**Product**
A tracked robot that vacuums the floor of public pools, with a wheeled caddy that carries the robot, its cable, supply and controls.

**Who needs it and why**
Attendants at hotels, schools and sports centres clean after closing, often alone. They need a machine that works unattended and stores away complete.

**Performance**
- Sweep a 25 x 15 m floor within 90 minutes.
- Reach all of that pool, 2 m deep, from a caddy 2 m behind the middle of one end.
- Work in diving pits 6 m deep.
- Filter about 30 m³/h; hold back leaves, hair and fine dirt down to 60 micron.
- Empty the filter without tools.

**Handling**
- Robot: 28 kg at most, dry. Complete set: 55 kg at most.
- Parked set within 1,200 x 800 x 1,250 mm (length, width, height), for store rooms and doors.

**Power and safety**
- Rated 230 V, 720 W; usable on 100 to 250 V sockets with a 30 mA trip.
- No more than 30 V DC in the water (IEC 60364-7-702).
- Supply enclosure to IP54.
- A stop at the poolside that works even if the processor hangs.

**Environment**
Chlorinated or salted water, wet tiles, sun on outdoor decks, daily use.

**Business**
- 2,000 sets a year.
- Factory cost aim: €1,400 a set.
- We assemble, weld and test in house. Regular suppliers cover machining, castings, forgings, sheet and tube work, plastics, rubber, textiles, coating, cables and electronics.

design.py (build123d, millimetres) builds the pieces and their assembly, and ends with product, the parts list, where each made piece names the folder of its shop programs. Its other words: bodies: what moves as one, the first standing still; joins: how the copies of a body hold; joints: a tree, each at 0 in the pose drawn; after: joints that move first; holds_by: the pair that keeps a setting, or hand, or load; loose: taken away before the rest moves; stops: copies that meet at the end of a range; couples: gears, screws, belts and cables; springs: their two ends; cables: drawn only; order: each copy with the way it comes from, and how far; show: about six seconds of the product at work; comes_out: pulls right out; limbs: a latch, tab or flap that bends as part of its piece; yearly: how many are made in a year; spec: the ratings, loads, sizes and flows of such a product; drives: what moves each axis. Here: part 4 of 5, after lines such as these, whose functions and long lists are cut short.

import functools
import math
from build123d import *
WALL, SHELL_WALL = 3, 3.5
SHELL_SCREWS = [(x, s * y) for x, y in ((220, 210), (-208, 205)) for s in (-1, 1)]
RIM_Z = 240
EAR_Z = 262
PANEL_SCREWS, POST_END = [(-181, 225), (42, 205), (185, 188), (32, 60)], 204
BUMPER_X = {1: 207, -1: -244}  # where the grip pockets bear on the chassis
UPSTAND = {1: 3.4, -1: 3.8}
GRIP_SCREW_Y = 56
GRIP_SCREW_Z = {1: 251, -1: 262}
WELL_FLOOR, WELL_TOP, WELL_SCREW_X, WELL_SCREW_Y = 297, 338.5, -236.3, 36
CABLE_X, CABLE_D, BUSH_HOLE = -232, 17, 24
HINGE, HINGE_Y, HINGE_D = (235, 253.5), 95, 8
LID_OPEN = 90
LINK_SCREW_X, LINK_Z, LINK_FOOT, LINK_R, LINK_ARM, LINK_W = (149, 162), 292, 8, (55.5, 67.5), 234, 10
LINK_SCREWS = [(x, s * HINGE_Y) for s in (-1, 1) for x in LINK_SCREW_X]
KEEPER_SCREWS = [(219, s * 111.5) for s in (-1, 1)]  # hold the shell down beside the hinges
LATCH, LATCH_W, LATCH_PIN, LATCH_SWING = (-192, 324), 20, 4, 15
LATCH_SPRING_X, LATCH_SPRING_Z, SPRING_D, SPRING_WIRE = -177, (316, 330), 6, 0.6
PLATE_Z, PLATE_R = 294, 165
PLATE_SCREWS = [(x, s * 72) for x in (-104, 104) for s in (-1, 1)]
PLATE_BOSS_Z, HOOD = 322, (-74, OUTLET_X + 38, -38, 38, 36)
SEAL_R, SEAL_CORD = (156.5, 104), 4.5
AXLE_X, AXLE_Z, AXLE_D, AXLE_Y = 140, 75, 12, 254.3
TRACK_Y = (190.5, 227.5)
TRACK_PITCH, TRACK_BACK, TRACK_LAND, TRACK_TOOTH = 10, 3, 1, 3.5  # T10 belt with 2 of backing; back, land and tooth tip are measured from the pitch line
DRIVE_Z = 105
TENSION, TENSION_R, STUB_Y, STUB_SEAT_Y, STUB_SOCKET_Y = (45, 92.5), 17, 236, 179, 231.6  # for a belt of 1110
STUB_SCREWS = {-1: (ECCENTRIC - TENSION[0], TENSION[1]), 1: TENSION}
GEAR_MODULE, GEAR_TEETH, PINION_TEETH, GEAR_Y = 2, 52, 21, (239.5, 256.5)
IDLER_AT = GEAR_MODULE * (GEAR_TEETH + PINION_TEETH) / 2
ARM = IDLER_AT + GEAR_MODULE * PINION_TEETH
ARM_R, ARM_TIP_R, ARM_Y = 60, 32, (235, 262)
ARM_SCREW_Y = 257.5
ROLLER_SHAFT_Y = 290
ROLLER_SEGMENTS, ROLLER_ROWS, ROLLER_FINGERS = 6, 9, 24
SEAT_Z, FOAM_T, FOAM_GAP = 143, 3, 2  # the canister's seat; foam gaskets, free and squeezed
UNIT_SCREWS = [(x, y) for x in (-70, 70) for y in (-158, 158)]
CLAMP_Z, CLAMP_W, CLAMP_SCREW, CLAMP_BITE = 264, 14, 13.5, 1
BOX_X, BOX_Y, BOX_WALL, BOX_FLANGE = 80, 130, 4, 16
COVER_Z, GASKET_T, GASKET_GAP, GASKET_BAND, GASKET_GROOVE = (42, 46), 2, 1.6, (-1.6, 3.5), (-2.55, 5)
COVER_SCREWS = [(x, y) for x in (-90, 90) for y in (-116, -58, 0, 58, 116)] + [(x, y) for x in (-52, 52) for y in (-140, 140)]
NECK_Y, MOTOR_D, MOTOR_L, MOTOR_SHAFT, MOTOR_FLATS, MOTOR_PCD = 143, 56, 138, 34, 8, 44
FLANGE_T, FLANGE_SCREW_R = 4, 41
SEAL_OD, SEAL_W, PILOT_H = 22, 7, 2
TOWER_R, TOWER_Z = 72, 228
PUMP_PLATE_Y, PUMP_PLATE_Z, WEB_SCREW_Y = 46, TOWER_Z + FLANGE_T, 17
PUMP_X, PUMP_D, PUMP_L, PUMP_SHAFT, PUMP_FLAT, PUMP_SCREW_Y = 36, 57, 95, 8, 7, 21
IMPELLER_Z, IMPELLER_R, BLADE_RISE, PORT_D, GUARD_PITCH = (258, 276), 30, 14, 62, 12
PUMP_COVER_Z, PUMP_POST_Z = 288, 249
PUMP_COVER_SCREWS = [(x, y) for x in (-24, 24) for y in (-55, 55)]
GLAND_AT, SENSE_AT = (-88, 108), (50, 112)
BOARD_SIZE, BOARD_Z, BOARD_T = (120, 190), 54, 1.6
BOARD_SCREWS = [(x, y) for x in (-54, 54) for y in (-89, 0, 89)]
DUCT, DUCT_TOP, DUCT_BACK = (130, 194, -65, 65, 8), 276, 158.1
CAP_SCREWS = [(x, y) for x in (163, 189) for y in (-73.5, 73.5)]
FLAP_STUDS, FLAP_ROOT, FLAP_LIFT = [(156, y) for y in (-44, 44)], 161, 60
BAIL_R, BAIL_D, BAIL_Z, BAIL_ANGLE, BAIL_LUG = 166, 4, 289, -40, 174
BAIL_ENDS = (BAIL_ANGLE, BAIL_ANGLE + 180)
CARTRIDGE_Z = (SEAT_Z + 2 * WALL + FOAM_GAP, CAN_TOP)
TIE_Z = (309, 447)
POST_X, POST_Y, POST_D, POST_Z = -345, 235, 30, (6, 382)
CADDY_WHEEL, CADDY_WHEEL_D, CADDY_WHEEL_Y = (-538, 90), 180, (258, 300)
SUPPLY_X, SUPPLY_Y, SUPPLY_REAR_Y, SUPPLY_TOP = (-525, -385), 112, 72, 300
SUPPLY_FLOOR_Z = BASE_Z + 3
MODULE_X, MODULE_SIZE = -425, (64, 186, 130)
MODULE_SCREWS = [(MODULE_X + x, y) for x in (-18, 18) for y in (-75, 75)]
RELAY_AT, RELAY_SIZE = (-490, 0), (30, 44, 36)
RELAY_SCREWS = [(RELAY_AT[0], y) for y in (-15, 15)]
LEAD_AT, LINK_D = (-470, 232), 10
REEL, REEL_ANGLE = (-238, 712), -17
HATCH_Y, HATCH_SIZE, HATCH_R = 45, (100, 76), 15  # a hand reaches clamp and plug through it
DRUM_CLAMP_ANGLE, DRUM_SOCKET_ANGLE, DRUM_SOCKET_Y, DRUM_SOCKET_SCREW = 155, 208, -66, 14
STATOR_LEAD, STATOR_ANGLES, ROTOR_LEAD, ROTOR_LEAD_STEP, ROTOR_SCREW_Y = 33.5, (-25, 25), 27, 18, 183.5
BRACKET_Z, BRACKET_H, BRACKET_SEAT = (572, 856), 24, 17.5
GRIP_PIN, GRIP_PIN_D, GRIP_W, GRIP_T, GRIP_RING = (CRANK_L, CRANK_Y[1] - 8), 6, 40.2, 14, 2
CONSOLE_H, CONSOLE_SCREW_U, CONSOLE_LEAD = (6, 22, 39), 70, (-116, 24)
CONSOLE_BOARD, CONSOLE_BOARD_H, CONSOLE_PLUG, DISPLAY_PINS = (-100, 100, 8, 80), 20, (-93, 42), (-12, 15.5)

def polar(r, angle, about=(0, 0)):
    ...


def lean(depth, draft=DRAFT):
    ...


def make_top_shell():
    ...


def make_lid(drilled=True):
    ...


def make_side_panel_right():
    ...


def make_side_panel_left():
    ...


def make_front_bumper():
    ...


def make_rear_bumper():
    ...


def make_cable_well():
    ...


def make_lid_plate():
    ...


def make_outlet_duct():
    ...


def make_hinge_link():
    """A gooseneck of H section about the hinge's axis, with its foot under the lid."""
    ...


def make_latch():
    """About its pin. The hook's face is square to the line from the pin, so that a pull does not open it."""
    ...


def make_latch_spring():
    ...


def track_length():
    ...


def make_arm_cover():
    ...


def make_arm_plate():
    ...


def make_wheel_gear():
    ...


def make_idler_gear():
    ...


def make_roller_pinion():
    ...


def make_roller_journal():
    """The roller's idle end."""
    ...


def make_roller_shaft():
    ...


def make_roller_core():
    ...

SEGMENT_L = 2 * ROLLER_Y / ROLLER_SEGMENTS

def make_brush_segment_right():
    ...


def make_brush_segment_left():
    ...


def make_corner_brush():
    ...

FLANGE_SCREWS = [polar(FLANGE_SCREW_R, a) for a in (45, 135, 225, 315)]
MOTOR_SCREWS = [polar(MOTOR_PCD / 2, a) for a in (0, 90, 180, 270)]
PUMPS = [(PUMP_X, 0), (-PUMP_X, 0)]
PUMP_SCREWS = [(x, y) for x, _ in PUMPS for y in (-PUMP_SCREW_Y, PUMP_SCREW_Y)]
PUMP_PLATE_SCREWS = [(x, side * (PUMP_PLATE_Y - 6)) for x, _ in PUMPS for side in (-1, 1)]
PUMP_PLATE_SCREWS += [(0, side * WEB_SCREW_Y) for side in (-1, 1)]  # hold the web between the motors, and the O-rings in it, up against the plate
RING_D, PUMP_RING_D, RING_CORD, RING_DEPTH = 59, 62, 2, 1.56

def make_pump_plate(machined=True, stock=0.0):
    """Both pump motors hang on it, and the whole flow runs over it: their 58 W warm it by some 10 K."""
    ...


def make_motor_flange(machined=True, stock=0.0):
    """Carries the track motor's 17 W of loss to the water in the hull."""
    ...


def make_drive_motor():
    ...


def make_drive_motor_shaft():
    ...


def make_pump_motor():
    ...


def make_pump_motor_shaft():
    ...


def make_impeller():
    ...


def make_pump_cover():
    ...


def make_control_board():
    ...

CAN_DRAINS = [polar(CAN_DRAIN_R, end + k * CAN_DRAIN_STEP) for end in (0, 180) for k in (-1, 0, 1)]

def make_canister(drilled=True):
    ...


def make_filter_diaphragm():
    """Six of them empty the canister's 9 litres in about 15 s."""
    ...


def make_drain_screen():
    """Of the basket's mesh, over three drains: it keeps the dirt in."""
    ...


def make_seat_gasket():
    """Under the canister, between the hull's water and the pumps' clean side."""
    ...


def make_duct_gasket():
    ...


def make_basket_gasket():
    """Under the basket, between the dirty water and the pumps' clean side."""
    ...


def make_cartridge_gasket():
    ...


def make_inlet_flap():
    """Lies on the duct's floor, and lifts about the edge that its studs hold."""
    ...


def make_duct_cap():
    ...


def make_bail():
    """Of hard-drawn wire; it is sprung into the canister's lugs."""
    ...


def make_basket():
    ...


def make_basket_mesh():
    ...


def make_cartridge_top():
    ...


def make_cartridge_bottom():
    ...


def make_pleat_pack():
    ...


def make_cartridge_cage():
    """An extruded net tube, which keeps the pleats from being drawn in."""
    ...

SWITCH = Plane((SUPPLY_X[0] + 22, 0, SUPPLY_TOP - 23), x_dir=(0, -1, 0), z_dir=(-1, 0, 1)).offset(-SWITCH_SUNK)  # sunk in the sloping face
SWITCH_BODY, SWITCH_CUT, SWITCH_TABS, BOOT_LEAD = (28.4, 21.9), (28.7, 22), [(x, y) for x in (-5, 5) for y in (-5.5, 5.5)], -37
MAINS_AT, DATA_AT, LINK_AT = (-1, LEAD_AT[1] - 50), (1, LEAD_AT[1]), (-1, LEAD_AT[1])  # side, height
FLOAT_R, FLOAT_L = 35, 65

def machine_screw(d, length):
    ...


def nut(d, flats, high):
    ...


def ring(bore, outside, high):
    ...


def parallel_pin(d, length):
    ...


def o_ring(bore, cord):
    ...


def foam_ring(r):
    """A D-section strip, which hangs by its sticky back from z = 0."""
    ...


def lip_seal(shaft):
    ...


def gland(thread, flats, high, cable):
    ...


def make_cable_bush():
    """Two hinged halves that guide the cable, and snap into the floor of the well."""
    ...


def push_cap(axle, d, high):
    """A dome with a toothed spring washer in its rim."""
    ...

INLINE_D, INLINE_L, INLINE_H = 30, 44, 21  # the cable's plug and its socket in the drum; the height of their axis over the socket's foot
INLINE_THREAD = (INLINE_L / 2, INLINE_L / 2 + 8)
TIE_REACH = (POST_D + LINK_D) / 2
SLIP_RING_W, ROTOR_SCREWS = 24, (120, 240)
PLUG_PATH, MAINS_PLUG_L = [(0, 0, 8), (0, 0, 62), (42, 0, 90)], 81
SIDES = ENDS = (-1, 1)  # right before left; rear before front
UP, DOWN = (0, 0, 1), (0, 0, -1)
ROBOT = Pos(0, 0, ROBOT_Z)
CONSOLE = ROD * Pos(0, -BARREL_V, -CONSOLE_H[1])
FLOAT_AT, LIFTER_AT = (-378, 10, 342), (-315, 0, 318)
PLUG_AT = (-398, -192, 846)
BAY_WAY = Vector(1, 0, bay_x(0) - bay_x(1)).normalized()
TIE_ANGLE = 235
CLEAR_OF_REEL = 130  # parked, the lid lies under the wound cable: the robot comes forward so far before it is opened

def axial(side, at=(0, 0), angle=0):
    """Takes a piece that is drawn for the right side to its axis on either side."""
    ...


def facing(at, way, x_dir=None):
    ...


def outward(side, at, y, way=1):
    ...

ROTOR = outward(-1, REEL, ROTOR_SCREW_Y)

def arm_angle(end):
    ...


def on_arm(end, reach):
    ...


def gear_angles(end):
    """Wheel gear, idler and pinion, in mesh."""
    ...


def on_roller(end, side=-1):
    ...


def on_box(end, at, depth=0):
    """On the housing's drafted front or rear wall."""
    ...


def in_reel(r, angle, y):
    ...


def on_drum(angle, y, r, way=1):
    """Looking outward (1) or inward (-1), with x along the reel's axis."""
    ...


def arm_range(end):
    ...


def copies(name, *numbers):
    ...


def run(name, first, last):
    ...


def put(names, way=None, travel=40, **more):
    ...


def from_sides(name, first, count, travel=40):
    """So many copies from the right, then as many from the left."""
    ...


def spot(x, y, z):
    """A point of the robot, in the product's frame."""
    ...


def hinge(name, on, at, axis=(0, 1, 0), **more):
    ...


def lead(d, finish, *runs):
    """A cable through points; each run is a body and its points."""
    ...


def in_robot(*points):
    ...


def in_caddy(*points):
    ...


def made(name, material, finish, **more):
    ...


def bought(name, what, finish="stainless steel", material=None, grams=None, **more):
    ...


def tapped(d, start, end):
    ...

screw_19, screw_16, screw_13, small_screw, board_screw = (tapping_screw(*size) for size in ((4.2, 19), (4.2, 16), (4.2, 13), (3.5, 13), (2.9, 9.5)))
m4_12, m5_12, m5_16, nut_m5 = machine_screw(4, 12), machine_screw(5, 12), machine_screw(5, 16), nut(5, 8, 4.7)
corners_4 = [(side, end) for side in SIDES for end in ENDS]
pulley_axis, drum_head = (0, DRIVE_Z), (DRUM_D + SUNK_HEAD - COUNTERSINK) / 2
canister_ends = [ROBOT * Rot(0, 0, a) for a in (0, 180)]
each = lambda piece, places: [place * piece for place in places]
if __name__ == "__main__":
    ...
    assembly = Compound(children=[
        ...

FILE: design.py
        *each(screw_16, [ROBOT * facing((*at, COVER_Z[0]), DOWN) for at in COVER_SCREWS]),  # Cover screw
        *each(screw_16, [ROBOT * Pos(*at, COVER_Z[1]) for at in UNIT_SCREWS]),  # Unit screw
        ROBOT * Pos(0, 0, BOARD_Z) * make_control_board(),  # Control board-1
        *each(board_screw, [ROBOT * Pos(*at, BOARD_Z + BOARD_T) for at in BOARD_SCREWS]),  # Board screw
        on_box(-1, GLAND_AT) * gland(25, 30, 30, CABLE_D),  # Cable gland-1
        on_box(-1, GLAND_AT, BOX_WALL + lean(BOX_WALL) + 6) * nut(25, 32, 6),  # Gland locknut-1
        *each(make_motor_flange(), [ROBOT * axial(side, pulley_axis) for side in SIDES]),  # Motor flange
        *each(o_ring(RING_D, RING_CORD), [ROBOT * outward(side, pulley_axis, NECK_Y - RING_DEPTH / 2) for side in SIDES]),  # Flange ring
        *each(screw_16, [ROBOT * outward(side, (x, DRIVE_Z + z), NECK_Y + FLANGE_T) for side in SIDES for x, z in FLANGE_SCREWS]),  # Flange screw
        *each(lip_seal(AXLE_D), [ROBOT * outward(side, pulley_axis, NECK_Y + PILOT_H) for side in SIDES]),  # Drive seal
        *each(make_drive_motor(), [ROBOT * outward(side, pulley_axis, NECK_Y) for side in SIDES]),  # Drive motor
        *each(make_drive_motor_shaft(), [ROBOT * outward(side, pulley_axis, NECK_Y) for side in SIDES]),  # Drive motor shaft
        *each(ring(5.1, 10, 1), [ROBOT * outward(side, (x, DRIVE_Z + z), NECK_Y + FLANGE_T) for side in SIDES for x, z in MOTOR_SCREWS]),  # Motor washer
        *each(m5_12, [ROBOT * outward(side, (x, DRIVE_Z + z), NECK_Y + FLANGE_T + 1) for side in SIDES for x, z in MOTOR_SCREWS]),  # Motor screw
        ROBOT * make_pump_plate(),  # Pump plate-1
        *each(o_ring(PUMP_RING_D, RING_CORD), [ROBOT * Pos(*at, TOWER_Z - RING_DEPTH / 2) for at in PUMPS]),  # Pump ring
        *each(screw_16, [ROBOT * Pos(*at, PUMP_PLATE_Z) for at in PUMP_PLATE_SCREWS]),  # Pump plate screw
        *each(lip_seal(PUMP_SHAFT), [ROBOT * Pos(*at, TOWER_Z + PILOT_H) for at in PUMPS]),  # Pump seal
        *each(make_pump_motor(), [ROBOT * Pos(*at, TOWER_Z) for at in PUMPS]),  # Pump motor
        *each(make_pump_motor_shaft(), [ROBOT * Pos(*at, TOWER_Z) for at in PUMPS]),  # Pump motor shaft
        *each(ring(4.1, 9, 1), [ROBOT * Pos(*at, PUMP_PLATE_Z) for at in PUMP_SCREWS]),  # Pump washer
        *each(m4_12, [ROBOT * Pos(*at, PUMP_PLATE_Z + 1) for at in PUMP_SCREWS]),  # Pump screw
        *each(make_impeller(), [ROBOT * Pos(*at, IMPELLER_Z[0]) for at in PUMPS]),  # Impeller
        *each(m4_12, [ROBOT * Pos(*at, IMPELLER_Z[1]) for at in PUMPS]),  # Impeller screw
        ROBOT * make_pump_cover(),  # Pump cover-1
        *each(screw_16, [ROBOT * Pos(*at, PUMP_POST_Z + WALL) for at in PUMP_COVER_SCREWS]),  # Pump cover screw
        *each(make_arm_plate(), [ROBOT * axial(side, on_arm(end, 0), arm_angle(end)) for side, end in corners_4]),  # Arm plate
        *each(make_arm_cover(), [ROBOT * axial(side, on_arm(end, 0), arm_angle(end)) for side, end in corners_4]),  # Arm cover
        *each(screw_16, [ROBOT * outward(side, on_arm(end, IDLER_AT), ARM_SCREW_Y) for side, end in corners_4]),  # Arm screw
        *each(ring(6.4, 18, 1.6), [ROBOT * outward(side, on_arm(end, 0), AXLE_Y) for side, end in corners_4]),  # Pivot washer
        *each(machine_screw(6, 12), [ROBOT * outward(side, on_arm(end, 0), AXLE_Y + 1.6) for side, end in corners_4]),  # Pivot screw
        *each(make_wheel_gear(), [ROBOT * axial(-end, on_arm(end, 0), gear_angles(end)[0]) for end in ENDS]),  # Wheel gear
        *each(make_idler_gear(), [ROBOT * axial(-end, on_arm(end, IDLER_AT), gear_angles(end)[1]) for end in ENDS]),  # Idler gear
        *each(make_roller_pinion(), [on_roller(end, -end) for end in ENDS]),  # Roller pinion
        *each(make_roller_journal(), [on_roller(end, end) for end in ENDS]),  # Roller journal
        *each(make_roller_shaft(), [on_roller(end) for end in ENDS]),  # Roller shaft
        *each(make_roller_core(), [on_roller(end) for end in ENDS]),  # Roller core
        *each(make_brush_segment_right(), [on_roller(end) * Pos(0, end * (k + 0.5) * SEGMENT_L, 0) for end in ENDS for k in range(ROLLER_SEGMENTS // 2)]),  # Brush segment right
        *each(make_brush_segment_left(), [on_roller(end) * Pos(0, end * (-k - 0.5) * SEGMENT_L, 0) for end in ENDS for k in range(ROLLER_SEGMENTS // 2)]),  # Brush segment left
        *each(make_corner_brush(), [on_roller(end, side) for side, end in corners_4]),  # Corner brush
        *each(m5_12, [ROBOT * outward(side, on_arm(end, ARM), ROLLER_SHAFT_Y + 2.5) for side, end in corners_4]),  # Brush screw
        ROBOT * make_side_panel_right(),  # Side panel right-1
        ROBOT * make_side_panel_left(),  # Side panel left-1
        *each(screw_16, [ROBOT * outward(side, at, POST_END + WALL) for side in SIDES for at in PANEL_SCREWS]),  # Panel screw
        *each(m5_12, [ROBOT * outward(side, STUB_SCREWS[-1], STUB_Y + WALL) for side in SIDES]),  # Panel stub screw
        ROBOT * make_front_bumper(),  # Front bumper-1
        ROBOT * make_rear_bumper(),  # Rear bumper-1
        *each(m5_12, [ROBOT * facing((BUMPER_X[end] + end * WALL, side * GRIP_SCREW_Y, GRIP_SCREW_Z[end]), (end, 0, 0)) for end in ENDS for side in SIDES]),  # Grip screw
        *each(nut_m5, [ROBOT * facing((BUMPER_X[end] - end * UPSTAND[end], side * GRIP_SCREW_Y, GRIP_SCREW_Z[end]), (-end, 0, 0)) for end in ENDS for side in SIDES]),  # Grip nut
        ROBOT * make_top_shell(),  # Top shell-1
        *each(screw_16, [ROBOT * Pos(*at, EAR_Z + 2.5) for at in SHELL_SCREWS]),  # Shell screw
        *each(screw_16, [ROBOT * facing((*at, RIM_Z - WALL), DOWN) for at in KEEPER_SCREWS]),  # Keeper screw
        ROBOT * make_cable_well(),  # Cable well-1
        ROBOT * Pos(CABLE_X, 0, WELL_FLOOR) * make_cable_bush(),  # Cable bush-1
        *each(screw_16, [ROBOT * Pos(WELL_SCREW_X, side * WELL_SCREW_Y, WELL_FLOOR) for side in SIDES]),  # Well screw
        ROBOT * make_lid(),  # Lid-1
        ROBOT * make_lid_plate(),  # Lid plate-1
        ROBOT * make_outlet_duct(),  # Outlet duct-1
        ROBOT * Pos(0, 0, PLATE_Z) * foam_ring(SEAL_R[0]),  # Outer lid seal-1
        ROBOT * Pos(0, 0, PLATE_Z) * foam_ring(SEAL_R[1]),  # Inner lid seal-1
        *each(screw_16, [ROBOT * facing((*at, PLATE_BOSS_Z - WALL), DOWN) for at in PLATE_SCREWS]),  # Plate screw
        *each(make_hinge_link(), [ROBOT * Pos(HINGE[0], side * HINGE_Y, HINGE[1]) for side in SIDES]),  # Hinge link
        *each(screw_19, [ROBOT * facing((*at, LINK_Z - LINK_FOOT), DOWN) for at in LINK_SCREWS]),  # Link screw
        ROBOT * Pos(LATCH[0], 0, LATCH[1]) * make_latch(),  # Latch-1
        ROBOT * outward(-1, LATCH, 15, -1) * parallel_pin(LATCH_PIN, 30),  # Latch pin-1
        ROBOT * Pos(LATCH_SPRING_X, 0, LATCH_SPRING_Z[0]) * make_latch_spring(),  # Latch spring-1
        ROBOT * make_canister(),  # Canister-1
        *each(make_inlet_flap(), [place * Pos(0, 0, SEAT_Z + WALL) for place in canister_ends]),  # Inlet flap
        *each(make_filter_diaphragm(), [ROBOT * Pos(*at, SEAT_Z) for at in CAN_DRAINS]),  # Filter diaphragm
        *each(make_drain_screen(), [place * Pos(0, 0, SEAT_Z + WALL) for place in canister_ends]),  # Drain screen
        ROBOT * Pos(0, 0, SEAT_Z - FOAM_T) * make_seat_gasket(),  # Seat gasket-1
        *each(make_duct_gasket(), [place * Pos(0, 0, SEAT_Z - FOAM_T) for place in canister_ends]),  # Duct gasket
        *each(make_duct_cap(), canister_ends),  # Duct cap
        *each(small_screw, [place * Pos(*at, DUCT_TOP + 2.5) for place in canister_ends for at in CAP_SCREWS]),  # Cap screw
        ROBOT * Pos(0, 0, BAIL_Z) * Rot(0, 0, BAIL_ANGLE) * make_bail(),  # Bail-1
        *each(push_cap(BAIL_D, 11.5, 4.6), [ROBOT * facing((*polar(BAIL_LUG + WALL + 0.4, a), BAIL_Z), (*polar(1, a), 0)) for a in BAIL_ENDS]),  # Bail cap
        ROBOT * make_basket(),  # Basket-1
        ROBOT * make_basket_mesh(),  # Basket mesh-1
        ROBOT * Pos(0, 0, SEAT_Z + WALL) * make_basket_gasket(),  # Basket gasket-1
        ROBOT * Pos(0, 0, CARTRIDGE_Z[0] - FOAM_T) * make_cartridge_gasket(),  # Cartridge gasket-1
        ROBOT * Pos(0, 0, CARTRIDGE_Z[0]) * make_cartridge_bottom(),  # Cartridge bottom-1
        ROBOT * Pos(0, 0, CARTRIDGE_Z[0] + 2.5) * make_cartridge_cage(),  # Cartridge cage-1
        ROBOT * Pos(0, 0, CARTRIDGE_Z[0] + 2.5) * make_pleat_pack(),  # Pleat pack-1
        ROBOT * facing((0, 0, CARTRIDGE_Z[1]), DOWN) * make_cartridge_top(),  # Cartridge top-1
    ])

YELLOW, BLACK, GREY, WHITE = "#f5a81c plastic", "#1d1d1f plastic", "#c6cdd2 paint", "#f0efe8 plastic"
STEEL, ACETAL, STAINLESS = "mild steel S235", "acetal (POM)", "stainless steel 316"
# The gear motor is ordered with a 30 V winding, a short can, a 22 pilot and a stainless shaft with two flats.
DRIVE_MOTOR = "planetary gear motor 56 mm, 30 V 60 W, 36:1, 83 rpm, 5 N m, with Hall encoder"
PUMP_MOTOR = "brushless motor 57 mm with built-in driver, 30 V 100 W, 2800 rpm, 0.33 N m"
SLIP_RING = "through-bore slip ring, 2 circuits 30 A with 4 mm2 cores and 2 signal circuits, bore 47"
BEARING = "sealed ball bearing 6202-2RS, 15 x 35 x 11, all of stainless steel 316"
POWER_PLUG = "4-pole elbow plug IP67, 30 A"
CADDY_WHEEL_NAME = "solid wheel 180 x 42, bore 12, plain bearing, rubber"
WHEEL_NAMES = [f"{side} {end} wheel" for side in ("right", "left") for end in ("rear", "front")]
TENSION_NAMES = [name.replace("wheel", "tension roller") for name in WHEEL_NAMES]
TRACK_NAMES, END_NAMES, PUMP_NAMES = ("right track", "left track"), ("rear", "front"), ("front pump", "rear pump")
GEARED_WHEELS = (WHEEL_NAMES[2], WHEEL_NAMES[1])

# Screws, nuts and pins are A4. Machine screws that have no lock nut come with a locking patch on the thread.
FASTENERS = {
    "TAPPING 4.2x16": ["Case screw", "Cover screw", "Unit screw", "Flange screw", "Pump cover screw", "Arm screw", "Panel screw", "Shell screw", "Keeper screw", "Well screw", "Plate screw", "Pump plate screw"],
    "TAPPING 4.2x13": ["Deck screw", "Sleeve screw"], "TAPPING 4.2x19": ["Link screw", "Clamp screw"], "TAPPING 4.2x25": ["Rod screw"], "TAPPING 3.5x13": ["Console screw", "Cap screw"],
    "TAPPING 2.9x9.5": ["Console board screw", "Board screw"], "TAPPING 2.9x13": ["Socket screw"], "ISO7045 M3x8": ["Stator screw"], "ISO7045 M3x10": ["Electrode"], "ISO7045 M4x12": ["Module screw", "Relay screw", "Pump screw", "Impeller screw"],
    "ISO7045 M5x12": ["Base screw", "Motor screw", "Brush screw", "Panel stub screw", "Grip screw"], "ISO7045 M5x16": ["Stub screw"], "ISO7045 M5x40": ["Bracket bolt"], "ISO7045 M6x12": ["Pivot screw"],
    "ISO4026 M4x8": ["Rotor screw"], "ISO4032 M5": ["Base nut", "Bracket nut", "Grip nut"], "ISO10511 M3": ["Electrode nut"], "ISO7040 M8": ["Tie nut"], "ROD M8x475": ["Tie rod"],
    "ISO10642 M4x12": ["Reel socket screw"], "ISO2338 4x30": ["Latch pin"], "ISO2338 6x50": ["Grip pin"],
}
GRIP_PLACE = axial(1, REEL, REEL_ANGLE) * Pos(GRIP_PIN[0], -GRIP_PIN[1], 0)
PLUG_END = (outward(-1, REEL, POST_Y + BRACKET_H) * Rot(0, 0, 215) * Pos(*PLUG_PATH[-1])).position
LEAD_X, LEAD_Z = LEAD_AT
PUMP_TAIL = TOWER_Z - PUMP_L
MODULE_FACE, RELAY_TOP, LEAD_END = MODULE_X - MODULE_SIZE[0] / 2, SUPPLY_FLOOR_Z + RELAY_SIZE[2], SUPPLY_Y - 18
CORES = ("brown rubber", "blue rubber")
REEL_CORES = [(4, "red rubber", -1), (3, "white rubber", 0), (4, "black rubber", 1)]  # 4 mm2, the pair, 4 mm2


def in_boot(x, y, depth):
    return tuple(SWITCH.from_local_coords((x, y, -depth)))


def in_tie(z):
    return [(*polar(TIE_REACH, TIE_ANGLE, (POST_X, -POST_Y)), z + h) for h in (8, 0, -8)]


def roller_steps(k):
    """Core and brush segments go on the shaft from both ends, so that the spirals of the leading roller sweep toward the middle."""
    steps = [put(f"Roller shaft-{k + 1}"), put(f"Roller core-{k + 1}", (0, 1, 0), 540)]
    for n in range(3 * k + 1, 3 * k + 4):
        steps += [put(f"Brush segment {hand}-{n}", (0, way * (1 - 2 * k), 0), 320) for hand, way in (("right", -1), ("left", 1))]
    return steps


def arm_steps(k):
    """Plates, gears, covers and corner brushes of the rear (0) or front (1) roller."""
    end, steps = ENDS[k], []
    for n, side in ((k + 1, -1), (k + 3, 1)):
        inside = [f"Wheel gear-{k + 1}", f"Idler gear-{k + 1}", f"Roller pinion-{k + 1}"] if side == -end else [f"Roller journal-{k + 1}"]
        steps += [put(name, (0, side, 0), 70) for name in (f"Arm plate-{n}", *inside, *(f"{piece}-{n}" for piece in ("Arm cover", "Arm screw", "Pivot washer", "Pivot screw", "Corner brush", "Brush screw")))]
    return steps


def motor_steps(k):
    out, back = (0, SIDES[k], 0), (0, -SIDES[k], 0)
    steps = [put(f"Motor flange-{k + 1}"), put(f"Drive seal-{k + 1}", out), put([f"Drive motor-{k + 1}", f"Drive motor shaft-{k + 1}"], back, 50)]
    steps += [put(run(name, 4 * k + 1, 4 * k + 4), out) for name in ("Motor washer", "Motor screw")]
    return [put(f"Flange ring-{k + 1}", out), {"group": f"drive {k + 1}", "steps": steps}, put(f"@drive {k + 1}", out, 150), put(run("Flange screw", 4 * k + 1, 4 * k + 4), out), put(f"Pulley driver-{k + 1}", out)]


def from_drum(angle, way=1):
    return on_drum(angle, 0, 1, way).z_axis.direction


def console_way(way):
    return tuple(Plane(CONSOLE).z_dir * way)


PUMP_STEPS = [
    put("Pump plate-1"), put(run("Pump seal", 1, 2), UP), *[put([f"Pump motor-{n}", f"Pump motor shaft-{n}"], DOWN, 60) for n in (1, 2)],
    put(run("Pump washer", 1, 4), UP), put(run("Pump screw", 1, 4), UP), put(run("Impeller", 1, 2), UP), put(run("Impeller screw", 1, 2), UP),
]
MOTOR_UNIT_STEPS = [
    put("Motor housing-1"), put(run("Pump ring", 1, 2), UP), {"group": "pumps", "steps": PUMP_STEPS}, put("@pumps", UP, 130), put(run("Pump plate screw", 1, 6), UP), put("Pump cover-1", UP, 50), put(run("Pump cover screw", 1, 4), UP, 60),
    put("Cable gland-1", (-1, 0, 0)), put("Gland locknut-1", path=[[12, 0, 0], [0, 0, -90]]), put("Small gland-3", (1, 0, 0)), put("Small locknut-3", path=[[-12, 0, 0], [0, 0, -90]]),
    *motor_steps(0), *motor_steps(1),
    {"group": "electronics", "steps": [put("Housing cover-1"), put("Control board-1", UP), put(run("Board screw", 1, 6), UP), put("Housing gasket-1", UP)]}, put("@electronics", DOWN), put(run("Cover screw", 1, 14), DOWN),
]
FILTER_STEPS = [
    put("Canister-1"), put(run("Drain screen", 1, 2) + ["Basket gasket-1"], UP, 160), put(run("Filter diaphragm", 1, 6), DOWN), put(["Seat gasket-1", *run("Duct gasket", 1, 2)], DOWN),
    put(run("Inlet flap", 1, 2), UP, 160), put(run("Duct cap", 1, 2), UP), put(run("Cap screw", 1, 8), UP), put("Bail-1", UP), *[put(f"Bail cap-{k + 1}", (*polar(1, a), 0)) for k, a in enumerate(BAIL_ENDS)],
    {"group": "basket", "steps": [put("Basket-1"), put("Basket mesh-1", DOWN, 120)]}, put("@basket", UP, 160),
    {"group": "cartridge", "steps": [put("Cartridge bottom-1"), put("Cartridge gasket-1", DOWN), put("Cartridge cage-1", UP), put("Pleat pack-1", UP, 150), put("Cartridge top-1", UP)]}, put("@cartridge", UP, 160),
]
LID_STEPS = [
    put("Lid-1"), put("Latch-1", (-1, 0, 0), 50),
    {"group": "lid plate", "steps": [put("Lid plate-1"), put("Outlet duct-1", UP), put(["Outer lid seal-1", "Inner lid seal-1"], DOWN)]}, put("@lid plate", DOWN, 80), put(run("Plate screw", 1, 4), DOWN),
]
ROBOT_STEPS = [
    put("Chassis-1"), put(run("Drain diaphragm", 1, 2), DOWN), put("Electrode lead end-1", path=[list(BAY_WAY * -1.5), [0, 0, 150]]), put(run("Electrode nut", 1, 2), path=[list(BAY_WAY * -3), [0, 0, 150]]), put(run("Electrode", 1, 2), BAY_WAY),
    *from_sides("Tension stub", 1, 1), *from_sides("Eccentric stub", 1, 1), put(run("Stub screw", 1, 2), (0, 1, 0)), put(run("Stub screw", 3, 4), (0, -1, 0)),
    {"group": "motor unit", "steps": MOTOR_UNIT_STEPS}, put("@motor unit", UP, 280), put(run("Unit screw", 1, 4), UP, 220),
    put(run("Trim float", 1, 2), UP, 280), put(run("Axle", 1, 2), (0, 1, 0), 460), *from_sides("Track wheel", 1, 2, 80), *from_sides("Drive pulley", 1, 1, 90),
    *[put([f"Bearing inner ring-{k + 1}", f"Bearing outer ring-{k + 1}"], (0, side, 0)) for k, side in enumerate(SIDES)], *from_sides("Track", 1, 1, 80), *from_sides("Tension roller", 1, 2, 60),
    *[step for k in (0, 1) for step in ({"group": f"roller {k + 1}", "steps": roller_steps(k)}, put(f"@roller {k + 1}", (ENDS[k], 0, 0), 100), *arm_steps(k))],
    put("Side panel right-1", (0, -1, 0), 110), put("Side panel left-1", (0, 1, 0), 110), *from_sides("Panel screw", 1, 4, 80), *from_sides("Panel stub screw", 1, 1, 50),
    put("Rear bumper-1", (-1, 0, 0), 60), put(run("Grip screw", 1, 2), (-1, 0, 0), 70), put(run("Grip nut", 1, 2), (1, 0, 0), 20), put("Cable clamp-2", (1, 0, 0)), put(run("Clamp screw", 1, 2), (-1, 0, 0), 70),
    put("Front bumper-1", (1, 0, 0), 90), put(run("Grip screw", 3, 4), (1, 0, 0), 70), put(run("Grip nut", 3, 4), (-1, 0, 0), 20),
    {"group": "filter", "steps": FILTER_STEPS}, put("@filter", UP, 170),
    {"group": "top", "steps": [{"group": "lid", "steps": LID_STEPS}, put("@lid"), {"group": "shell", "steps": [put("Top shell-1"), put("Cable well-1", UP, 60)]}, put("@shell", DOWN, 200, aside={"Latch-1": [5, 0, 0]}),
                              *[put(name, path=[[0, 33, 0], [0, 0, -150]]) for name in ("Latch pin-1", "Latch spring-1")], put(run("Hinge link", 1, 2), DOWN, 80), put(run("Link screw", 1, 4), DOWN)]},
    put("@top", UP, 200), put(run("Shell screw", 1, 4), UP, 90), put(run("Keeper screw", 1, 2), path=[[0, 0, -115], [120, 0, 0]]), put(run("Well screw", 1, 2), UP, 60), put("Cable bush-1", UP, 60),
]
CASE_STEPS = [
    put("Supply case-1"), put("Mains switch-1", SWITCH.z_dir), put("Switch boot-1", -SWITCH.z_dir, 30), put(["Small gland-1", "Link gland-1"], (0, -1, 0)), put(["Small locknut-1", "Link locknut-1"], (0, 1, 0)),
    put("Small gland-2", (0, 1, 0)), put("Small locknut-2", (0, -1, 0)),
]
SUPPLY_STEPS = [
    put("Supply floor-1"), put(["Supply module-1", "Power relay-1", "Supply gasket-1"], UP), put(run("Module screw", 1, 4) + run("Relay screw", 1, 2), DOWN),
    {"group": "case", "steps": CASE_STEPS}, put("@case", UP, 150), put("Rear base-1", DOWN, 120), put(run("Case screw", 1, 4), DOWN),
]
REEL_STEPS = [
    put("Reel drum-1"), put("Reel socket-1", (0, -1, 0), 90), put(run("Reel socket screw", 1, 2), from_drum(DRUM_SOCKET_ANGLE)), *from_sides("Reel flange", 1, 1),
    put("Reel plug-1", path=[[0, 67, 0], [66, 0, 95], [0, 0, 100]]), put("Cable clamp-1", path=[list(from_drum(DRUM_CLAMP_ANGLE) * -30), [50, 0, 20], [0, 0, 100]]), put(run("Drum clamp screw", 1, 2), from_drum(DRUM_CLAMP_ANGLE)),
    put("Wound cable-1", in_place="wound"), put(["Slip ring stator-1", "Slip ring rotor-1"], (0, -1, 0), 70),
    *[put(f"Rotor screw-{k + 1}", Plane(ROTOR * Rot(0, 0, a)).x_dir, 12) for k, a in enumerate(ROTOR_SCREWS)],
    put("Reel bracket B-1", (0, -1, 0)), put(run("Stator screw", 1, 2), (0, -1, 0)), put("Reel bracket A-2", (0, 1, 0)), put("Reel bracket A-1", (0, -1, 0)), put("Reel bracket B-2", (0, 1, 0)),
    put("Bracket bolt-3", (0, -1, 0), 60), put("Bracket bolt-6", (0, 1, 0), 60), put("Bracket nut-3", (0, 1, 0), 20), put("Bracket nut-6", (0, -1, 0), 20),
    put("Crank-1", (0, 1, 0)), put("Tie rod-1", (0, 1, 0), 520), *from_sides("Tie washer", 1, 1, 60), *from_sides("Tie nut", 1, 1, 60),
    {"group": "grip", "steps": [put("Crank grip-1"), *[put(f"Grip ring-{k + 1}", Plane(GRIP_PLACE).z_dir * side) for k, side in enumerate(SIDES)]]}, put("@grip", (0, 1, 0)), put("Grip pin-1", Plane(GRIP_PLACE).z_dir, 60),
    put("Power socket-1", (0, -1, 0)), put(run("Socket screw", 1, 2), (0, -1, 0)), put(["Power plug-1", "Plug nut-1"], (0, -1, 0)),
]
CONSOLE_STEPS = [
    {"group": "console bottom", "steps": [put("Console bottom-1"), put("Console board-1", console_way(1)), put(run("Console board screw", 1, 5), console_way(1)), put("Display-1", console_way(1))]},
    put("@console bottom", path=[list(Vector(console_way(-6.5))), list(Plane(CONSOLE).y_dir * 120)]), put("Small gland-4", console_way(-1), 15), put("Small locknut-4", console_way(1)),
    {"group": "console top", "steps": [put("Console top-1"), put("Keypad-1", console_way(-1)), put("Display window-1", console_way(1))]}, put("@console top", console_way(1)),
    put(run("Console screw", 1, 4) + run("Rod screw", 1, 2), console_way(-1)),
]

product = {
    "name": "Tracked commercial pool cleaner on its caddy",
    "yearly": 2000,
    "pieces": {
        **{name: entry for piece in ("Chassis", "Top shell", "Lid", "Side panel right", "Side panel left", "Arm cover", "Arm plate", "Reel flange", "Supply case", "Console top", "Console bottom") for name, entry in made(piece, "ASA", YELLOW).items()},
        **{name: entry for piece in ("Front bumper", "Rear bumper", "Cable well", "Foot clip", "Lifting handle", "Crank grip") for name, entry in made(piece, "PP", BLACK).items()},
        **{name: entry for piece in ("Lid plate", "Outlet duct", "Pump cover", "Duct cap") for name, entry in made(piece, "ABS", BLACK).items()},
        **{name: entry for piece in ("Motor housing", "Housing cover", "Impeller") for name, entry in made(piece, "PP-GF30", BLACK).items()},
        **{name: entry for piece in ("Hinge link", "Post sleeve", "Reel bracket A", "Reel bracket B", "Crank", "Cable clamp") for name, entry in made(piece, "PA6-GF30", BLACK).items()},
        **{name: entry for piece in ("Drive pulley", "Tension roller", "Wheel gear", "Idler gear", "Roller pinion", "Roller journal") for name, entry in made(piece, ACETAL, WHITE).items()},
        **{name: entry for piece in ("Brush segment right", "Brush segment left", "Corner brush") for name, entry in made(piece, "TPE", "#161616 rubber").items()},
        **{name: entry for piece in ("Rear frame", "Front frame", "Deck bearer", "Post", "Handle", "Console rod", "Console loop", "Cross bar", "Axle strut right", "Axle strut left") for name, entry in made(piece, STEEL, GREY).items()},
        **made("Track wheel", ACETAL, BLACK), **made("Latch", ACETAL, BLACK),
        **{name: entry for piece in ("Motor flange", "Pump plate", "Pulley driver", "Eccentric stub") for name, entry in made(piece, STAINLESS, "stainless steel").items()},
        **{name: entry for piece in ("Seat gasket", "Duct gasket", "Supply gasket", "Basket gasket", "Cartridge gasket") for name, entry in made(piece, "foam", "black rubber").items()},
        **made("Supply floor", "aluminium 5052-H32", "#f5a81c paint"), **made("Filter diaphragm", "silicone", "#d8dadc rubber"),
        **made("Axle", STAINLESS, "stainless steel"), **made("Caddy axle", "stainless steel 304", GREY), **made("Display window", "PC", "clear"),
        **made("Tension stub", STAINLESS, "stainless steel"), **made("Roller shaft", STAINLESS, "stainless steel"), **made("Bail", STAINLESS, "stainless steel", flexible=True),
        **made("Latch spring", "stainless steel 304", "stainless steel"), **made("Wheel spacer", "stainless steel 304", "stainless steel"),
        **made("Roller core", "PVC", BLACK), **made("Reel drum", "PVC", YELLOW), **made("Deck", "aluminium 5052-H32", GREY), **made("Rear base", "PP", YELLOW),
        **made("Canister", "copolyester", "clear"), **made("Basket", "PP", BLACK), **made("Cartridge top", "ABS", WHITE), **made("Cartridge bottom", "ABS", WHITE),
        **made("Inlet flap", "silicone", "#d8dadc rubber"), **made("Drain diaphragm", "silicone", "#d8dadc rubber"), **made("Keypad", "silicone", "#7d8388 rubber"),
        **made("Housing gasket", "rubber EPDM", "black rubber"), **made("Trim float", "foam", WHITE), **made("Float half", "foam", "#2f6cb8 plastic"),
        **made("Control board", "FR4", "green"), **made("Console board", "FR4", "green"),
        **{name: {"bought": size, "finish": "stainless steel"} for size, names in FASTENERS.items() for name in names},
        **bought("Drive motor", DRIVE_MOTOR, "grey zinc steel", "steel", 1620, threads=[tapped(5, (*at, 0), (*at, -10)) for at in MOTOR_SCREWS]),
        **bought("Drive motor shaft", DRIVE_MOTOR, "stainless steel", STAINLESS, 55),
        **bought("Pump motor", PUMP_MOTOR, "grey zinc steel", "steel", 1050, threads=[tapped(4, (0, y, 0), (0, y, -10)) for y in (-PUMP_SCREW_Y, PUMP_SCREW_Y)]),
        **bought("Pump motor shaft", PUMP_MOTOR, "stainless steel", STAINLESS, 30, threads=[tapped(4, (0, 0, 45), (0, 0, 34))]),
        **bought("Drive seal", "rotary shaft seal 12 x 22 x 7, type AS-P for 5 bar, fkm", "black rubber", "rubber FKM", 4), **bought("Pump seal", "rotary shaft seal 8 x 22 x 7, type AS-P for 5 bar, fkm", "black rubber", "rubber FKM", 4),
        **bought("Bearing inner ring", BEARING, material=STAINLESS, grams=14), **bought("Bearing outer ring", BEARING, material=STAINLESS, grams=31),
        **bought("Track", f"endless timing belt T{TRACK_PITCH}-{track_length():.0f}, {TRACK_Y[1] - TRACK_Y[0]:g} wide, polyurethane with aramid cords and a tread of 2", "#c9c420 rubber", "TPU", 255),
        **bought("Flange ring", f"ORING {RING_D}x{RING_CORD}", "black rubber"), **bought("Pump ring", f"ORING {PUMP_RING_D}x{RING_CORD}", "black rubber"), **bought("Grip ring", f"ORING {GRIP_PIN_D}x{GRIP_RING}", "black rubber"),
        **bought("Drum clamp screw", "countersunk tapping screw ISO 14586 ST4.2 x 16, A4", material=STAINLESS, grams=1.5, threads=[{"male": True, "d": 4.2, "pitch": -1.4, "from": [0, 0, -2.4], "to": [0, 0, -16]}]),
        **bought("Cable tie", "cable tie 3.6 x 200, black nylon", BLACK, "PA6", 0.8), **bought("Electrode lead end", "two-core lead with ring terminals M3, its end overmoulded watertight", "grey plastic", "PA6", 6),
        **bought("Cable bush", "strain relief bushing, hole 24, round cord 17", BLACK, "PA6", 5),
        **{name: entry for which, r in zip(("Outer", "Inner"), SEAL_R) for name, entry in bought(f"{which} lid seal", f"self-adhesive closed-cell EPDM foam strip, D section {SEAL_CORD}, soft, joined to a ring of {2 * r:g}", "#d9b81c rubber", "foam", round(r / 25)).items()},
        **bought("Motor washer", "bonded seal M5, stainless and EPDM", material=STAINLESS, grams=0.4), **bought("Pump washer", "bonded seal M4, stainless and EPDM", material=STAINLESS, grams=0.3),
        **bought("Pivot washer", "large washer ISO 7093 M6, A4", material=STAINLESS, grams=2.8), **bought("Tie washer", "large washer ISO 7093 M8, A4", material=STAINLESS, grams=6.2),
        **bought("Cable gland", "submersible gland M25, for 17 mm cable, with face seal", BLACK, "PA6", 19, threads=[{**tapped(25, (0, 0, 0), (0, 0, -10)), "male": True}]),
        **bought("Gland locknut", "locknut M25 x 1.5, nylon", BLACK, "PA6", 3, threads=[tapped(25, (0, 0, 0), (0, 0, 6))]),
        **bought("Small gland", "submersible gland M12, for 4 to 7 mm cable, with face seal", BLACK, "PA6", 4, threads=[{**tapped(12, (0, 0, 0), (0, 0, -8)), "male": True}]),
        **bought("Small locknut", "locknut M12 x 1.5, nylon", BLACK, "PA6", 1, threads=[tapped(12, (0, 0, 0), (0, 0, 3.5))]),
        **bought("Link gland", "submersible gland M16, for 5 to 10 mm cable, with face seal", BLACK, "PA6", 7, threads=[{**tapped(16, (0, 0, 0), (0, 0, -8)), "male": True}]),
        **bought("Link locknut", "locknut M16 x 1.5, nylon", BLACK, "PA6", 1.5, threads=[tapped(16, (0, 0, 0), (0, 0, 5))]),
        **bought("Drain screen", "polyester filter mesh, 150 micron, cut to shape", "#dedede fabric", "fabric", 0.5),
        **bought("Basket mesh", "polyester filter mesh sleeve, 150 micron", "#dedede fabric", "fabric", 12), **bought("Pleat pack", "pleated polyester filter medium, 50 micron, 0.35 m2", "#efe9d8 fabric", "fabric", 110),
        **bought("Cartridge cage", "extruded rigid net tube, PVC, 182 mm", WHITE, "PVC", 48),
        **bought("Wound cable", "floating cable 2 x 4 + 2 x 0.5 mm2, 17 mm, 35 m, wound on the drum", "#2f6cb8 rubber", "rubber", 7000),
        **bought("Slip ring stator", SLIP_RING, BLACK, "ABS", 110, threads=[tapped(3, (*at, SLIP_RING_W), (*at, SLIP_RING_W - 8)) for at in (polar(STATOR_LEAD, 90 + a) for a in STATOR_ANGLES)]),
        **bought("Slip ring rotor", SLIP_RING, BLACK, "ABS", 90, threads=[tapped(4, (*polar(31.5, a), 0), (*polar(23.5, a), 0)) for a in ROTOR_SCREWS]),
        **bought("Power socket", "4-pole panel socket IP67, 30 A", BLACK, "PA6", 45, threads=[{**tapped(24, (0, 0, 8), (0, 0, 2)), "male": True}]), **bought("Power plug", POWER_PLUG, BLACK, "PA6", 55), **bought("Plug nut", POWER_PLUG, YELLOW, "PA6", 10, threads=[tapped(24, (0, 0, 0), (0, 0, 6))]),
        **bought("Reel socket", "4-pole surface socket IP68, 30 A", BLACK, "PA6", 50, threads=[{**tapped(24, *[(x, 0, INLINE_H) for x in INLINE_THREAD[::-1]]), "male": True}] + [tapped(4, (side * DRUM_SOCKET_SCREW, 0, 0), (side * DRUM_SOCKET_SCREW, 0, 10)) for side in SIDES]),
        **bought("Reel plug", "4-pole screwed cable plug IP68, 30 A, for 17 mm cable", BLACK, "PA6", 45, threads=[tapped(24, (INLINE_THREAD[0], 0, INLINE_H), (INLINE_THREAD[1] + 2, 0, INLINE_H))]),
        **bought("Supply module", "potted power supply IP67, 100-250 V to 30 V 720 W and 30 V 0.5 A, 94 %, class II, with fuse", "aluminium", "aluminium", 2900, threads=[tapped(4, (x - MODULE_X, y, 0), (x - MODULE_X, y, 10)) for x, y in MODULE_SCREWS]),
        **bought("Power relay", "sealed power relay, make contact 40 A 30 V DC, coil 30 V 1.8 W, with leads", BLACK, "PA6", 70, threads=[tapped(4, (0, y, 0), (0, y, 10)) for _, y in RELAY_SCREWS]),
        **bought("Mains switch", "rectangular rocker switch 31 x 25, cut-out 28.5 x 22, 2-pole, 16 A, sealed", BLACK, "PA6", 15), **bought("Switch boot", "insulating boot for a rocker switch 28.5 x 22", "black rubber", "rubber EPDM", 9),
        **bought("Mains plug", "European mains plug CEE 7/17, 10 A", BLACK, "PVC", 40),
        **bought("Display", "LCD module 1602, 16 x 2, 80 x 36, 5 V, on a pin header", "#7f9a6a glass", "glass", 30),
        **bought("Wheel centre", CADDY_WHEEL_NAME, "#a9abb3 plastic", "PP", 130), **bought("Wheel tyre", CADDY_WHEEL_NAME, "#222222 rubber", "rubber", 520),
        **bought("Axle cap", "push cap with toothed washer for a 12 mm axle, 23 x 8.5", "zinc steel", "spring steel", 3.2), **bought("Bail cap", "push cap with toothed washer for a 4 mm axle, 11.5 x 4.6, A2", material="stainless steel 304", grams=0.6),
        **bought("Tube plug", "tube plug 30 x 1.5, ribbed", "#b9bfc3 plastic", "LDPE", 5),
    },
    "bodies": {
        "caddy": ["Rear frame-1"],
        "robot": [
            "Chassis-1", "Top shell-1", "Side panel right-1", "Side panel left-1", "Front bumper-1", "Rear bumper-1", "Cable well-1", "Cable bush-1", "Motor housing-1", "Housing gasket-1", "Housing cover-1", "Control board-1",
            "Cable gland-1", "Gland locknut-1", "Small gland-3", "Small locknut-3", "Pump plate-1", "Pump cover-1", "Cable clamp-2", "Electrode lead end-1", *run("Cover screw", 1, 14), *run("Board screw", 1, 6), *run("Pump plate screw", 1, 6),
            *[copy for name in ("Drain diaphragm", "Electrode", "Trim float", "Axle", "Bearing inner ring", "Track", "Motor flange", "Flange ring", "Drive seal", "Drive motor", "Pump seal", "Pump motor", "Panel stub screw", "Electrode nut", "Keeper screw", "Well screw") for copy in run(name, 1, 2)],
            *[copy for name in ("Tension stub", "Eccentric stub", "Pump ring", "Clamp screw") for copy in run(name, 1, 2)],
            *[copy for name in ("Stub screw", "Unit screw", "Pump washer", "Pump screw", "Pump cover screw", "Pivot washer", "Pivot screw", "Grip screw", "Grip nut", "Shell screw") for copy in run(name, 1, 4)],
            *[copy for name in ("Flange screw", "Motor washer", "Motor screw", "Panel screw") for copy in run(name, 1, 8)],
        ],
        **{name: [f"{piece}-{k + 1}" for piece in ("Drive pulley", "Pulley driver", "Drive motor shaft", "Bearing outer ring")] for k, name in enumerate(TRACK_NAMES)},
        **{name: [f"Track wheel-{k + 1}"] + [f"Wheel gear-{n + 1}" for n in (0, 1) if GEARED_WHEELS[n] == name] for k, name in enumerate(WHEEL_NAMES)},
        **{name: [f"Tension roller-{k + 1}"] for k, name in enumerate(TENSION_NAMES)},
        **{f"{end} arms": [copy for name in ("Arm plate", "Arm cover", "Arm screw") for copy in copies(name, k + 1, k + 3)] for k, end in enumerate(END_NAMES)},
        **{f"{end} idler": [f"Idler gear-{k + 1}"] for k, end in enumerate(END_NAMES)},
        **{f"{end} roller": [f"Roller {name}-{k + 1}" for name in ("shaft", "core", "pinion", "journal")] + copies("Corner brush", k + 1, k + 3) + copies("Brush screw", k + 1, k + 3) + run("Brush segment right", 3 * k + 1, 3 * k + 3) + run("Brush segment left", 3 * k + 1, 3 * k + 3) for k, end in enumerate(END_NAMES)},
        **{name: [f"{piece}-{k + 1}" for piece in ("Pump motor shaft", "Impeller", "Impeller screw")] for k, name in enumerate(PUMP_NAMES)},
        "lid": ["Lid-1", "Lid plate-1", "Outlet duct-1", "Outer lid seal-1", "Inner lid seal-1", "Latch pin-1", "Latch spring-1", *run("Plate screw", 1, 4), *run("Hinge link", 1, 2), *run("Link screw", 1, 4)],
        "latch": ["Latch-1"],
        "filter": ["Canister-1", "Basket-1", "Basket mesh-1", "Cartridge bottom-1", "Cartridge cage-1", "Pleat pack-1", "Cartridge top-1", *run("Inlet flap", 1, 2), *run("Duct cap", 1, 2), *run("Cap screw", 1, 8),
                   "Seat gasket-1", *run("Duct gasket", 1, 2), "Basket gasket-1", "Cartridge gasket-1", *run("Drain screen", 1, 2), *run("Filter diaphragm", 1, 6)],
        "bail": ["Bail-1", *run("Bail cap", 1, 2)],
        "reel": ["Reel drum-1", "Wound cable-1", "Tie rod-1", "Crank-1", "Grip pin-1", "Slip ring rotor-1", *run("Rotor screw", 1, 2), *run("Reel flange", 1, 2), *run("Tie washer", 1, 2), *run("Tie nut", 1, 2),
                 "Reel socket-1", "Reel plug-1", "Cable clamp-1", *run("Reel socket screw", 1, 2), *run("Drum clamp screw", 1, 2)],
        "crank grip": ["Crank grip-1", *run("Grip ring", 1, 2)],
        "float": run("Float half", 1, 2), "lifting handle": ["Lifting handle-1"], "mains plug": ["Mains plug-1"],
        **{f"{side} caddy wheel": [f"Wheel centre-{k + 1}", f"Wheel tyre-{k + 1}"] for k, side in enumerate(("right", "left"))},
    },
    "joins": [
        # MIG welds of the caddy's frame and handle; the stainless axle with 309L wire
        ["Front frame-1", "Rear frame-1", "weld"], *[[name, "Front frame-1", "weld"] for name in run("Deck bearer", 1, 2)], *[[name, "Rear frame-1", "weld"] for name in run("Post", 1, 2)],
        *[[f"Axle strut {side}-1", other, "weld"] for k, side in enumerate(("right", "left")) for other in (f"Post-{k + 1}", "Rear frame-1", "Caddy axle-1")], ["Console rod-1", "Handle-1", "weld"], ["Console loop-1", "Console rod-1", "weld"],
        *[[f"{a}-{n}", b.format(n), kind] for n in (1, 2) for a, b, kind in (
            ("Tube plug", "Post-{}", "press"), ("Axle cap", "Caddy axle-1", "press"), ("Bail cap", "Bail-1", "press"), ("Foot clip", "Front frame-1", "snap"), ("Drain diaphragm", "Chassis-1", "snap"), ("Inlet flap", "Canister-1", "snap"),
            ("Drive seal", "Motor flange-{}", "press"), ("Pump seal", "Pump plate-1", "press"), ("Bearing outer ring", "Drive pulley-{}", "press"), ("Reel flange", "Reel drum-1", "glue"), ("Trim float", "Axle-{}", "press"))],
        *[[f"Brush segment {hand}-{k + 1}", f"Roller core-{k // 3 + 1}", "press"] for hand in ("right", "left") for k in range(ROLLER_SEGMENTS)],
        ["Mains switch-1", "Supply case-1", "snap"], ["Display-1", "Console board-1", "solder"], ["Grip pin-1", "Crank-1", "press"], ["Latch pin-1", "Lid-1", "press"],
        ["Wheel gear-1", "Track wheel-3", "press"], ["Wheel gear-2", "Track wheel-2", "press"], ["Cable bush-1", "Cable well-1", "snap"], ["Display window-1", "Console top-1", "glue"],
        ["Switch boot-1", "Mains switch-1", "press"], ["Cable tie-1", "Post-1", "tie"], ["Cable tie-2", "Handle-1", "tie"], *[[name, "Canister-1", "snap"] for name in run("Filter diaphragm", 1, 6)],
        # Ultrasonic welds (the basket's ribs melt into the mesh), the cartridge's potting, and the self-adhesive seals
        ["Outlet duct-1", "Lid plate-1", "weld"], ["Basket mesh-1", "Basket-1", "weld"], *[[name, "Canister-1", "weld"] for name in run("Drain screen", 1, 2)],
        *[[name, "Canister-1", "glue"] for name in ("Seat gasket-1", *run("Duct gasket", 1, 2))],
        *[[a, b, "glue"] for a in ("Pleat pack-1", "Cartridge cage-1") for b in ("Cartridge bottom-1", "Cartridge top-1")],
        ["Float half-1", "Float half-2", "glue"], ["Outer lid seal-1", "Lid plate-1", "glue"], ["Inner lid seal-1", "Lid plate-1", "glue"], ["Basket gasket-1", "Canister-1", "glue"], ["Cartridge gasket-1", "Cartridge bottom-1", "glue"], ["Basket-1", "Canister-1", "rests"], ["Cartridge bottom-1", "Basket-1", "rests"],
    ],
    "joints": [
        # The robot drives off the caddy and about the pool on its tracks
        {"name": "travel", "type": "slide", "on": "caddy", "moves": "robot", "at": spot(0, 0, 0), "axis": [1, 0, 0], "range": [0, 700], "loose": True},
        *[hinge(name, "robot", spot(0, side * TRACK_Y[0], DRIVE_Z)) for side, name in zip(SIDES, TRACK_NAMES)],
        *[hinge(name, "robot", spot(ENDS[k % 2] * TENSION[0], SIDES[k // 2] * TRACK_Y[0], TENSION[1])) for k, name in enumerate(TENSION_NAMES)],
        *[hinge(f"{name} arms", "robot", spot(end * AXLE_X, 0, AXLE_Z), (0, -end, 0), range=arm_range(end), holds_by="load") for end, name in zip(ENDS, END_NAMES)],
        *[hinge(name, f"{END_NAMES[k % 2]} arms" if name in GEARED_WHEELS else "robot", spot(ENDS[k % 2] * AXLE_X, SIDES[k // 2] * ARM_Y[0], AXLE_Z)) for k, name in enumerate(WHEEL_NAMES)],
        *[hinge(f"{name} {what}", f"{name} arms", spot(on_arm(end, reach)[0], -end * GEAR_Y[0], on_arm(end, reach)[1])) for end, name in zip(ENDS, END_NAMES) for what, reach in (("idler", IDLER_AT), ("roller", ARM))],
        *[hinge(name, "robot", spot(*at, TOWER_Z), UP) for at, name in zip(PUMPS, PUMP_NAMES)],
        hinge("lid", "robot", spot(HINGE[0], 0, HINGE[1]), range=[0, LID_OPEN], after={"travel": CLEAR_OF_REEL, "latch": LATCH_SWING}, holds_by="hand"),
        hinge("latch", "lid", spot(LATCH[0], 0, LATCH[1]), (0, -1, 0), range=[0, LATCH_SWING]),
        {"name": "filter", "type": "slide", "on": "robot", "moves": "filter", "at": spot(0, 0, SEAT_Z), "axis": list(UP), "range": [0, 200], "comes_out": True, "holds_by": "hand", "after": {"travel": CLEAR_OF_REEL, "latch": LATCH_SWING, "lid": LID_OPEN}},
        hinge("bail", "filter", spot(0, 0, BAIL_Z), (*polar(1, BAIL_ANGLE), 0), range=[0, 180], after={"travel": CLEAR_OF_REEL, "latch": LATCH_SWING, "lid": LID_OPEN}, slack=True, holds_by="hand"),
        hinge("reel", "caddy", (REEL[0], 0, REEL[1]), holds_by="hand"),
        hinge("crank grip", "reel", GRIP_PLACE.position, Plane(GRIP_PLACE).z_dir, range=[0, 90], holds_by=["Grip ring-1", "Crank-1"]),
        # The float is glued on its cable, and handle and plug hang on their cords
        hinge("float", "caddy", FLOAT_AT, slack=True), hinge("lifting handle", "caddy", (LIFTER_AT[0] - 14, 58, LIFTER_AT[2] + 24), slack=True), hinge("mains plug", "caddy", PLUG_AT, UP, slack=True),
        *[hinge(f"{name} caddy wheel", "caddy", (CADDY_WHEEL[0], side * CADDY_WHEEL_Y[0], CADDY_WHEEL[1])) for side, name in zip(SIDES, ("right", "left"))],
    ],
    "stops": [
        *[{"joint": f"{end} arms", "at": at, "between": [f"Arm cover-{k + 1}", "Side panel right-1"]} for k, end in enumerate(END_NAMES) for at in arm_range(ENDS[k])],
        {"joint": "lid", "at": LID_OPEN, "between": ["Hinge link-1", "Top shell-1"]}, {"joint": "latch", "at": LATCH_SWING, "between": ["Latch-1", "Lid-1"]},
        {"joint": "filter", "at": 0, "between": ["Canister-1", "Motor housing-1"]}, {"joint": "crank grip", "at": 90, "between": ["Crank grip-1", "Crank-1"]},
    ],
    "couples": [
        *[{"follows": name, "drive": TRACK_NAMES[k // 2], "between": [f"Track wheel-{k + 1}", f"Drive pulley-{k // 2 + 1}"], "belt": f"Track-{k // 2 + 1}"} for k, name in enumerate(WHEEL_NAMES)],
        *[{"follows": name, "drive": TRACK_NAMES[k // 2], "between": [f"Tension roller-{k + 1}", f"Drive pulley-{k // 2 + 1}"], "belt": f"Track-{k // 2 + 1}", "crossed": True} for k, name in enumerate(TENSION_NAMES)],
        *[{"follows": f"{end} idler", "drive": GEARED_WHEELS[k], "ratio": -GEAR_TEETH / PINION_TEETH, "between": [f"Idler gear-{k + 1}", f"Wheel gear-{k + 1}"]} for k, end in enumerate(END_NAMES)],
        *[{"follows": f"{end} roller", "drive": f"{end} idler", "ratio": -1, "between": [f"Roller pinion-{k + 1}", f"Idler gear-{k + 1}"]} for k, end in enumerate(END_NAMES)],
    ],
    "drives": [
        *[{"joint": name, "by": [f"Drive motor-{k + 1}", f"Drive motor shaft-{k + 1}"], "rated": 5, "peak": 8.7, "speed": 498} for k, name in enumerate(TRACK_NAMES)],
        *[{"joint": name, "by": [f"Pump motor-{k + 1}", f"Pump motor shaft-{k + 1}"], "rated": 0.33, "peak": 0.6, "speed": 16800} for k, name in enumerate(PUMP_NAMES)],
    ],
    "limbs": [
        {"name": f"{name} inlet flap", "of": f"Inlet flap-{n}", "box": [[FLAP_ROOT, -60, -1], [DUCT[1], 60, 3]], "at": spot(end * FLAP_ROOT, 0, SEAT_Z + WALL + 2), "axis": [0, -end, 0], "range": [0, FLAP_LIFT]}
        for n, end, name in zip((2, 1), ENDS, END_NAMES)
    ],
    "springs": [{"copy": "Latch spring-1", "from": ["latch", spot(LATCH_SPRING_X, 0, LATCH_SPRING_Z[0])], "to": ["lid", spot(LATCH_SPRING_X, 0, LATCH_SPRING_Z[1])]}],
    # Rails: mains 100-250 V 8 A, from a poolside socket with its 30 mA trip, through both poles of the switch, in a boot, to the fused class II supply module. 30 V 24 A from the module through the power relay,
    # in 4 mm2 by link cable, plug, slip ring, reel socket and floating cable (all 30 A), to J1 of the control board (30 A), behind a 25 A fuse. 5 V 0.3 A from its step-down converter, and 3.3 V.
    # Track motors: 30 V, 2 A, limited to 3.5 A by H-bridges U5 and U6, on J3 and J4; their Hall encoders on J7 and J8, in the same leads.
    # Pump motors: 30 V, 4.2 A each, 7.6 at their peak, with drivers of their own, switched by Q1 and Q2 over shunts, on J5 and J6. Water electrodes on J9. Gyroscope, compass and a thermistor on the board.
    # Console: 30 V 0.5 A from the module's second output, the RS-485 pair and the relay's coil by the five cores of the orange lead; the pair runs on through link and floating cable to J2.
    # Its two stop keys clear a latch on its board, without the processor: the relay drops, and cuts the 30 V to the robot.
    "cables": [
        lead(CABLE_D, "#2f6cb8 rubber",
             ("caddy", [(-83, -119, 700), (-82, -121, 660), (-116, -124, 582), (-190, -132, 512), (-268, -150, 458), (-316, -165, 390), (-336, -150, 338), (-374, -100, 338)]),
             ("float", [(FLOAT_AT[0], FLOAT_AT[1] + side * FLOAT_L, FLOAT_AT[2]) for side in (-1, 0, 1)]), ("caddy", [(-384, 126, 350), (-390, 146, 388), (-352, 112, 406), (-304, 52, 406)]),
             in_robot((-260, 10, 342), (CABLE_X - 3, 0, 320), *[(CABLE_X, 0, z) for z in (305, 286, CLAMP_Z, 252)], (-226, -12, 226), (-204, -72, 180), (-180, -90, 130), (-135, *GLAND_AT), (-110, *GLAND_AT), (-70, *GLAND_AT))),
        lead(CABLE_D, "#2f6cb8 rubber", ("reel", [in_reel(r, angle, HATCH_Y) for r, angle in ((101, 84), (89, 112), (87.3, 140), (87.3, DRUM_CLAMP_ANGLE), (87, 170))] + [in_reel(r, DRUM_SOCKET_ANGLE - back, y) for r, back, y in ((81, 15, 38), (75, 0, 12), (75, 0, 0))])),
        lead(LINK_D, "#22262e rubber", in_caddy(tuple(PLUG_END), (-318, -330, 610), (-326, -280, 530), *in_tie(TIE_Z[1]), (-370, -260, 405), (-374, -260, 355), *in_tie(TIE_Z[0]), (-376, -248, 262), (-440, -205, LEAD_Z), (LEAD_X, -SUPPLY_Y - 45, LEAD_Z), (LEAD_X, -SUPPLY_Y - 20, LEAD_Z), (LEAD_X, -LEAD_END, LEAD_Z))),
        lead(6.5, "black rubber", ("mains plug", [(*PLUG_AT[:2], PLUG_AT[2] + MAINS_PLUG_L)]), in_caddy((-402, -196, 980), (-412, -222, 1018), (-430, -256, 1008), (-446, -266, 930), (-428, -264, 780), (-410, -262, 560), (-420, -262, 420), (-445, -262, 300), (-450, -225, 205),
             *[(LEAD_X, -SUPPLY_Y + y, MAINS_AT[1]) for y in (-45, -20, 14)], (-473, -72, 195), (-474, -52, 232), *[in_boot(x, 0, -BOOT_LEAD) for x in (26, 12)])),

        lead(5, "#e4602c rubber", ("caddy", [*[tuple((CONSOLE * Pos(*at)).position) for at in ((*CONSOLE_PLUG, 29), (-104, 35, 32), (*CONSOLE_LEAD, 18), (*CONSOLE_LEAD, -18))], (-382, 140, 950), (-378, 190, 880), (-382, 232, 760), (-378, 256, 560), (-345, 268, 470), (-345, 272, 400), (-380, 262, 290), (-440, 200, LEAD_Z), (LEAD_X, SUPPLY_Y + 20, LEAD_Z), (LEAD_X, LEAD_END, LEAD_Z)])),
        lead(6.5, "black rubber", in_caddy((MODULE_FACE, 70, 205), (-470, 66, 212), (-474, 50, 236), *[in_boot(x, 0, -BOOT_LEAD) for x in (-26, -12)])),
        *[lead(2.5, CORES[y > 0], in_caddy(in_boot(math.copysign(12, x), 0, -BOOT_LEAD), in_boot(x * 1.2, y * 0.7, 33), in_boot(x, y, 26))) for x, y in SWITCH_TABS],
        lead(4, "red rubber", in_caddy((MODULE_FACE, -50, 175), (-472, -44, 184), (-486, -22, 184), (RELAY_AT[0], -14, RELAY_TOP))),
        lead(4, "red rubber", in_caddy((RELAY_AT[0], 0, RELAY_TOP), (-492, -8, 195), (-490, -50, 214), (-476, -80, 229), (LEAD_X, -LEAD_END, LEAD_Z))),
        lead(4, "black rubber", in_caddy((MODULE_FACE, -60, 222), (-463, -66, 226), (-467, -82, 231), (LEAD_X, -LEAD_END, LEAD_Z))),
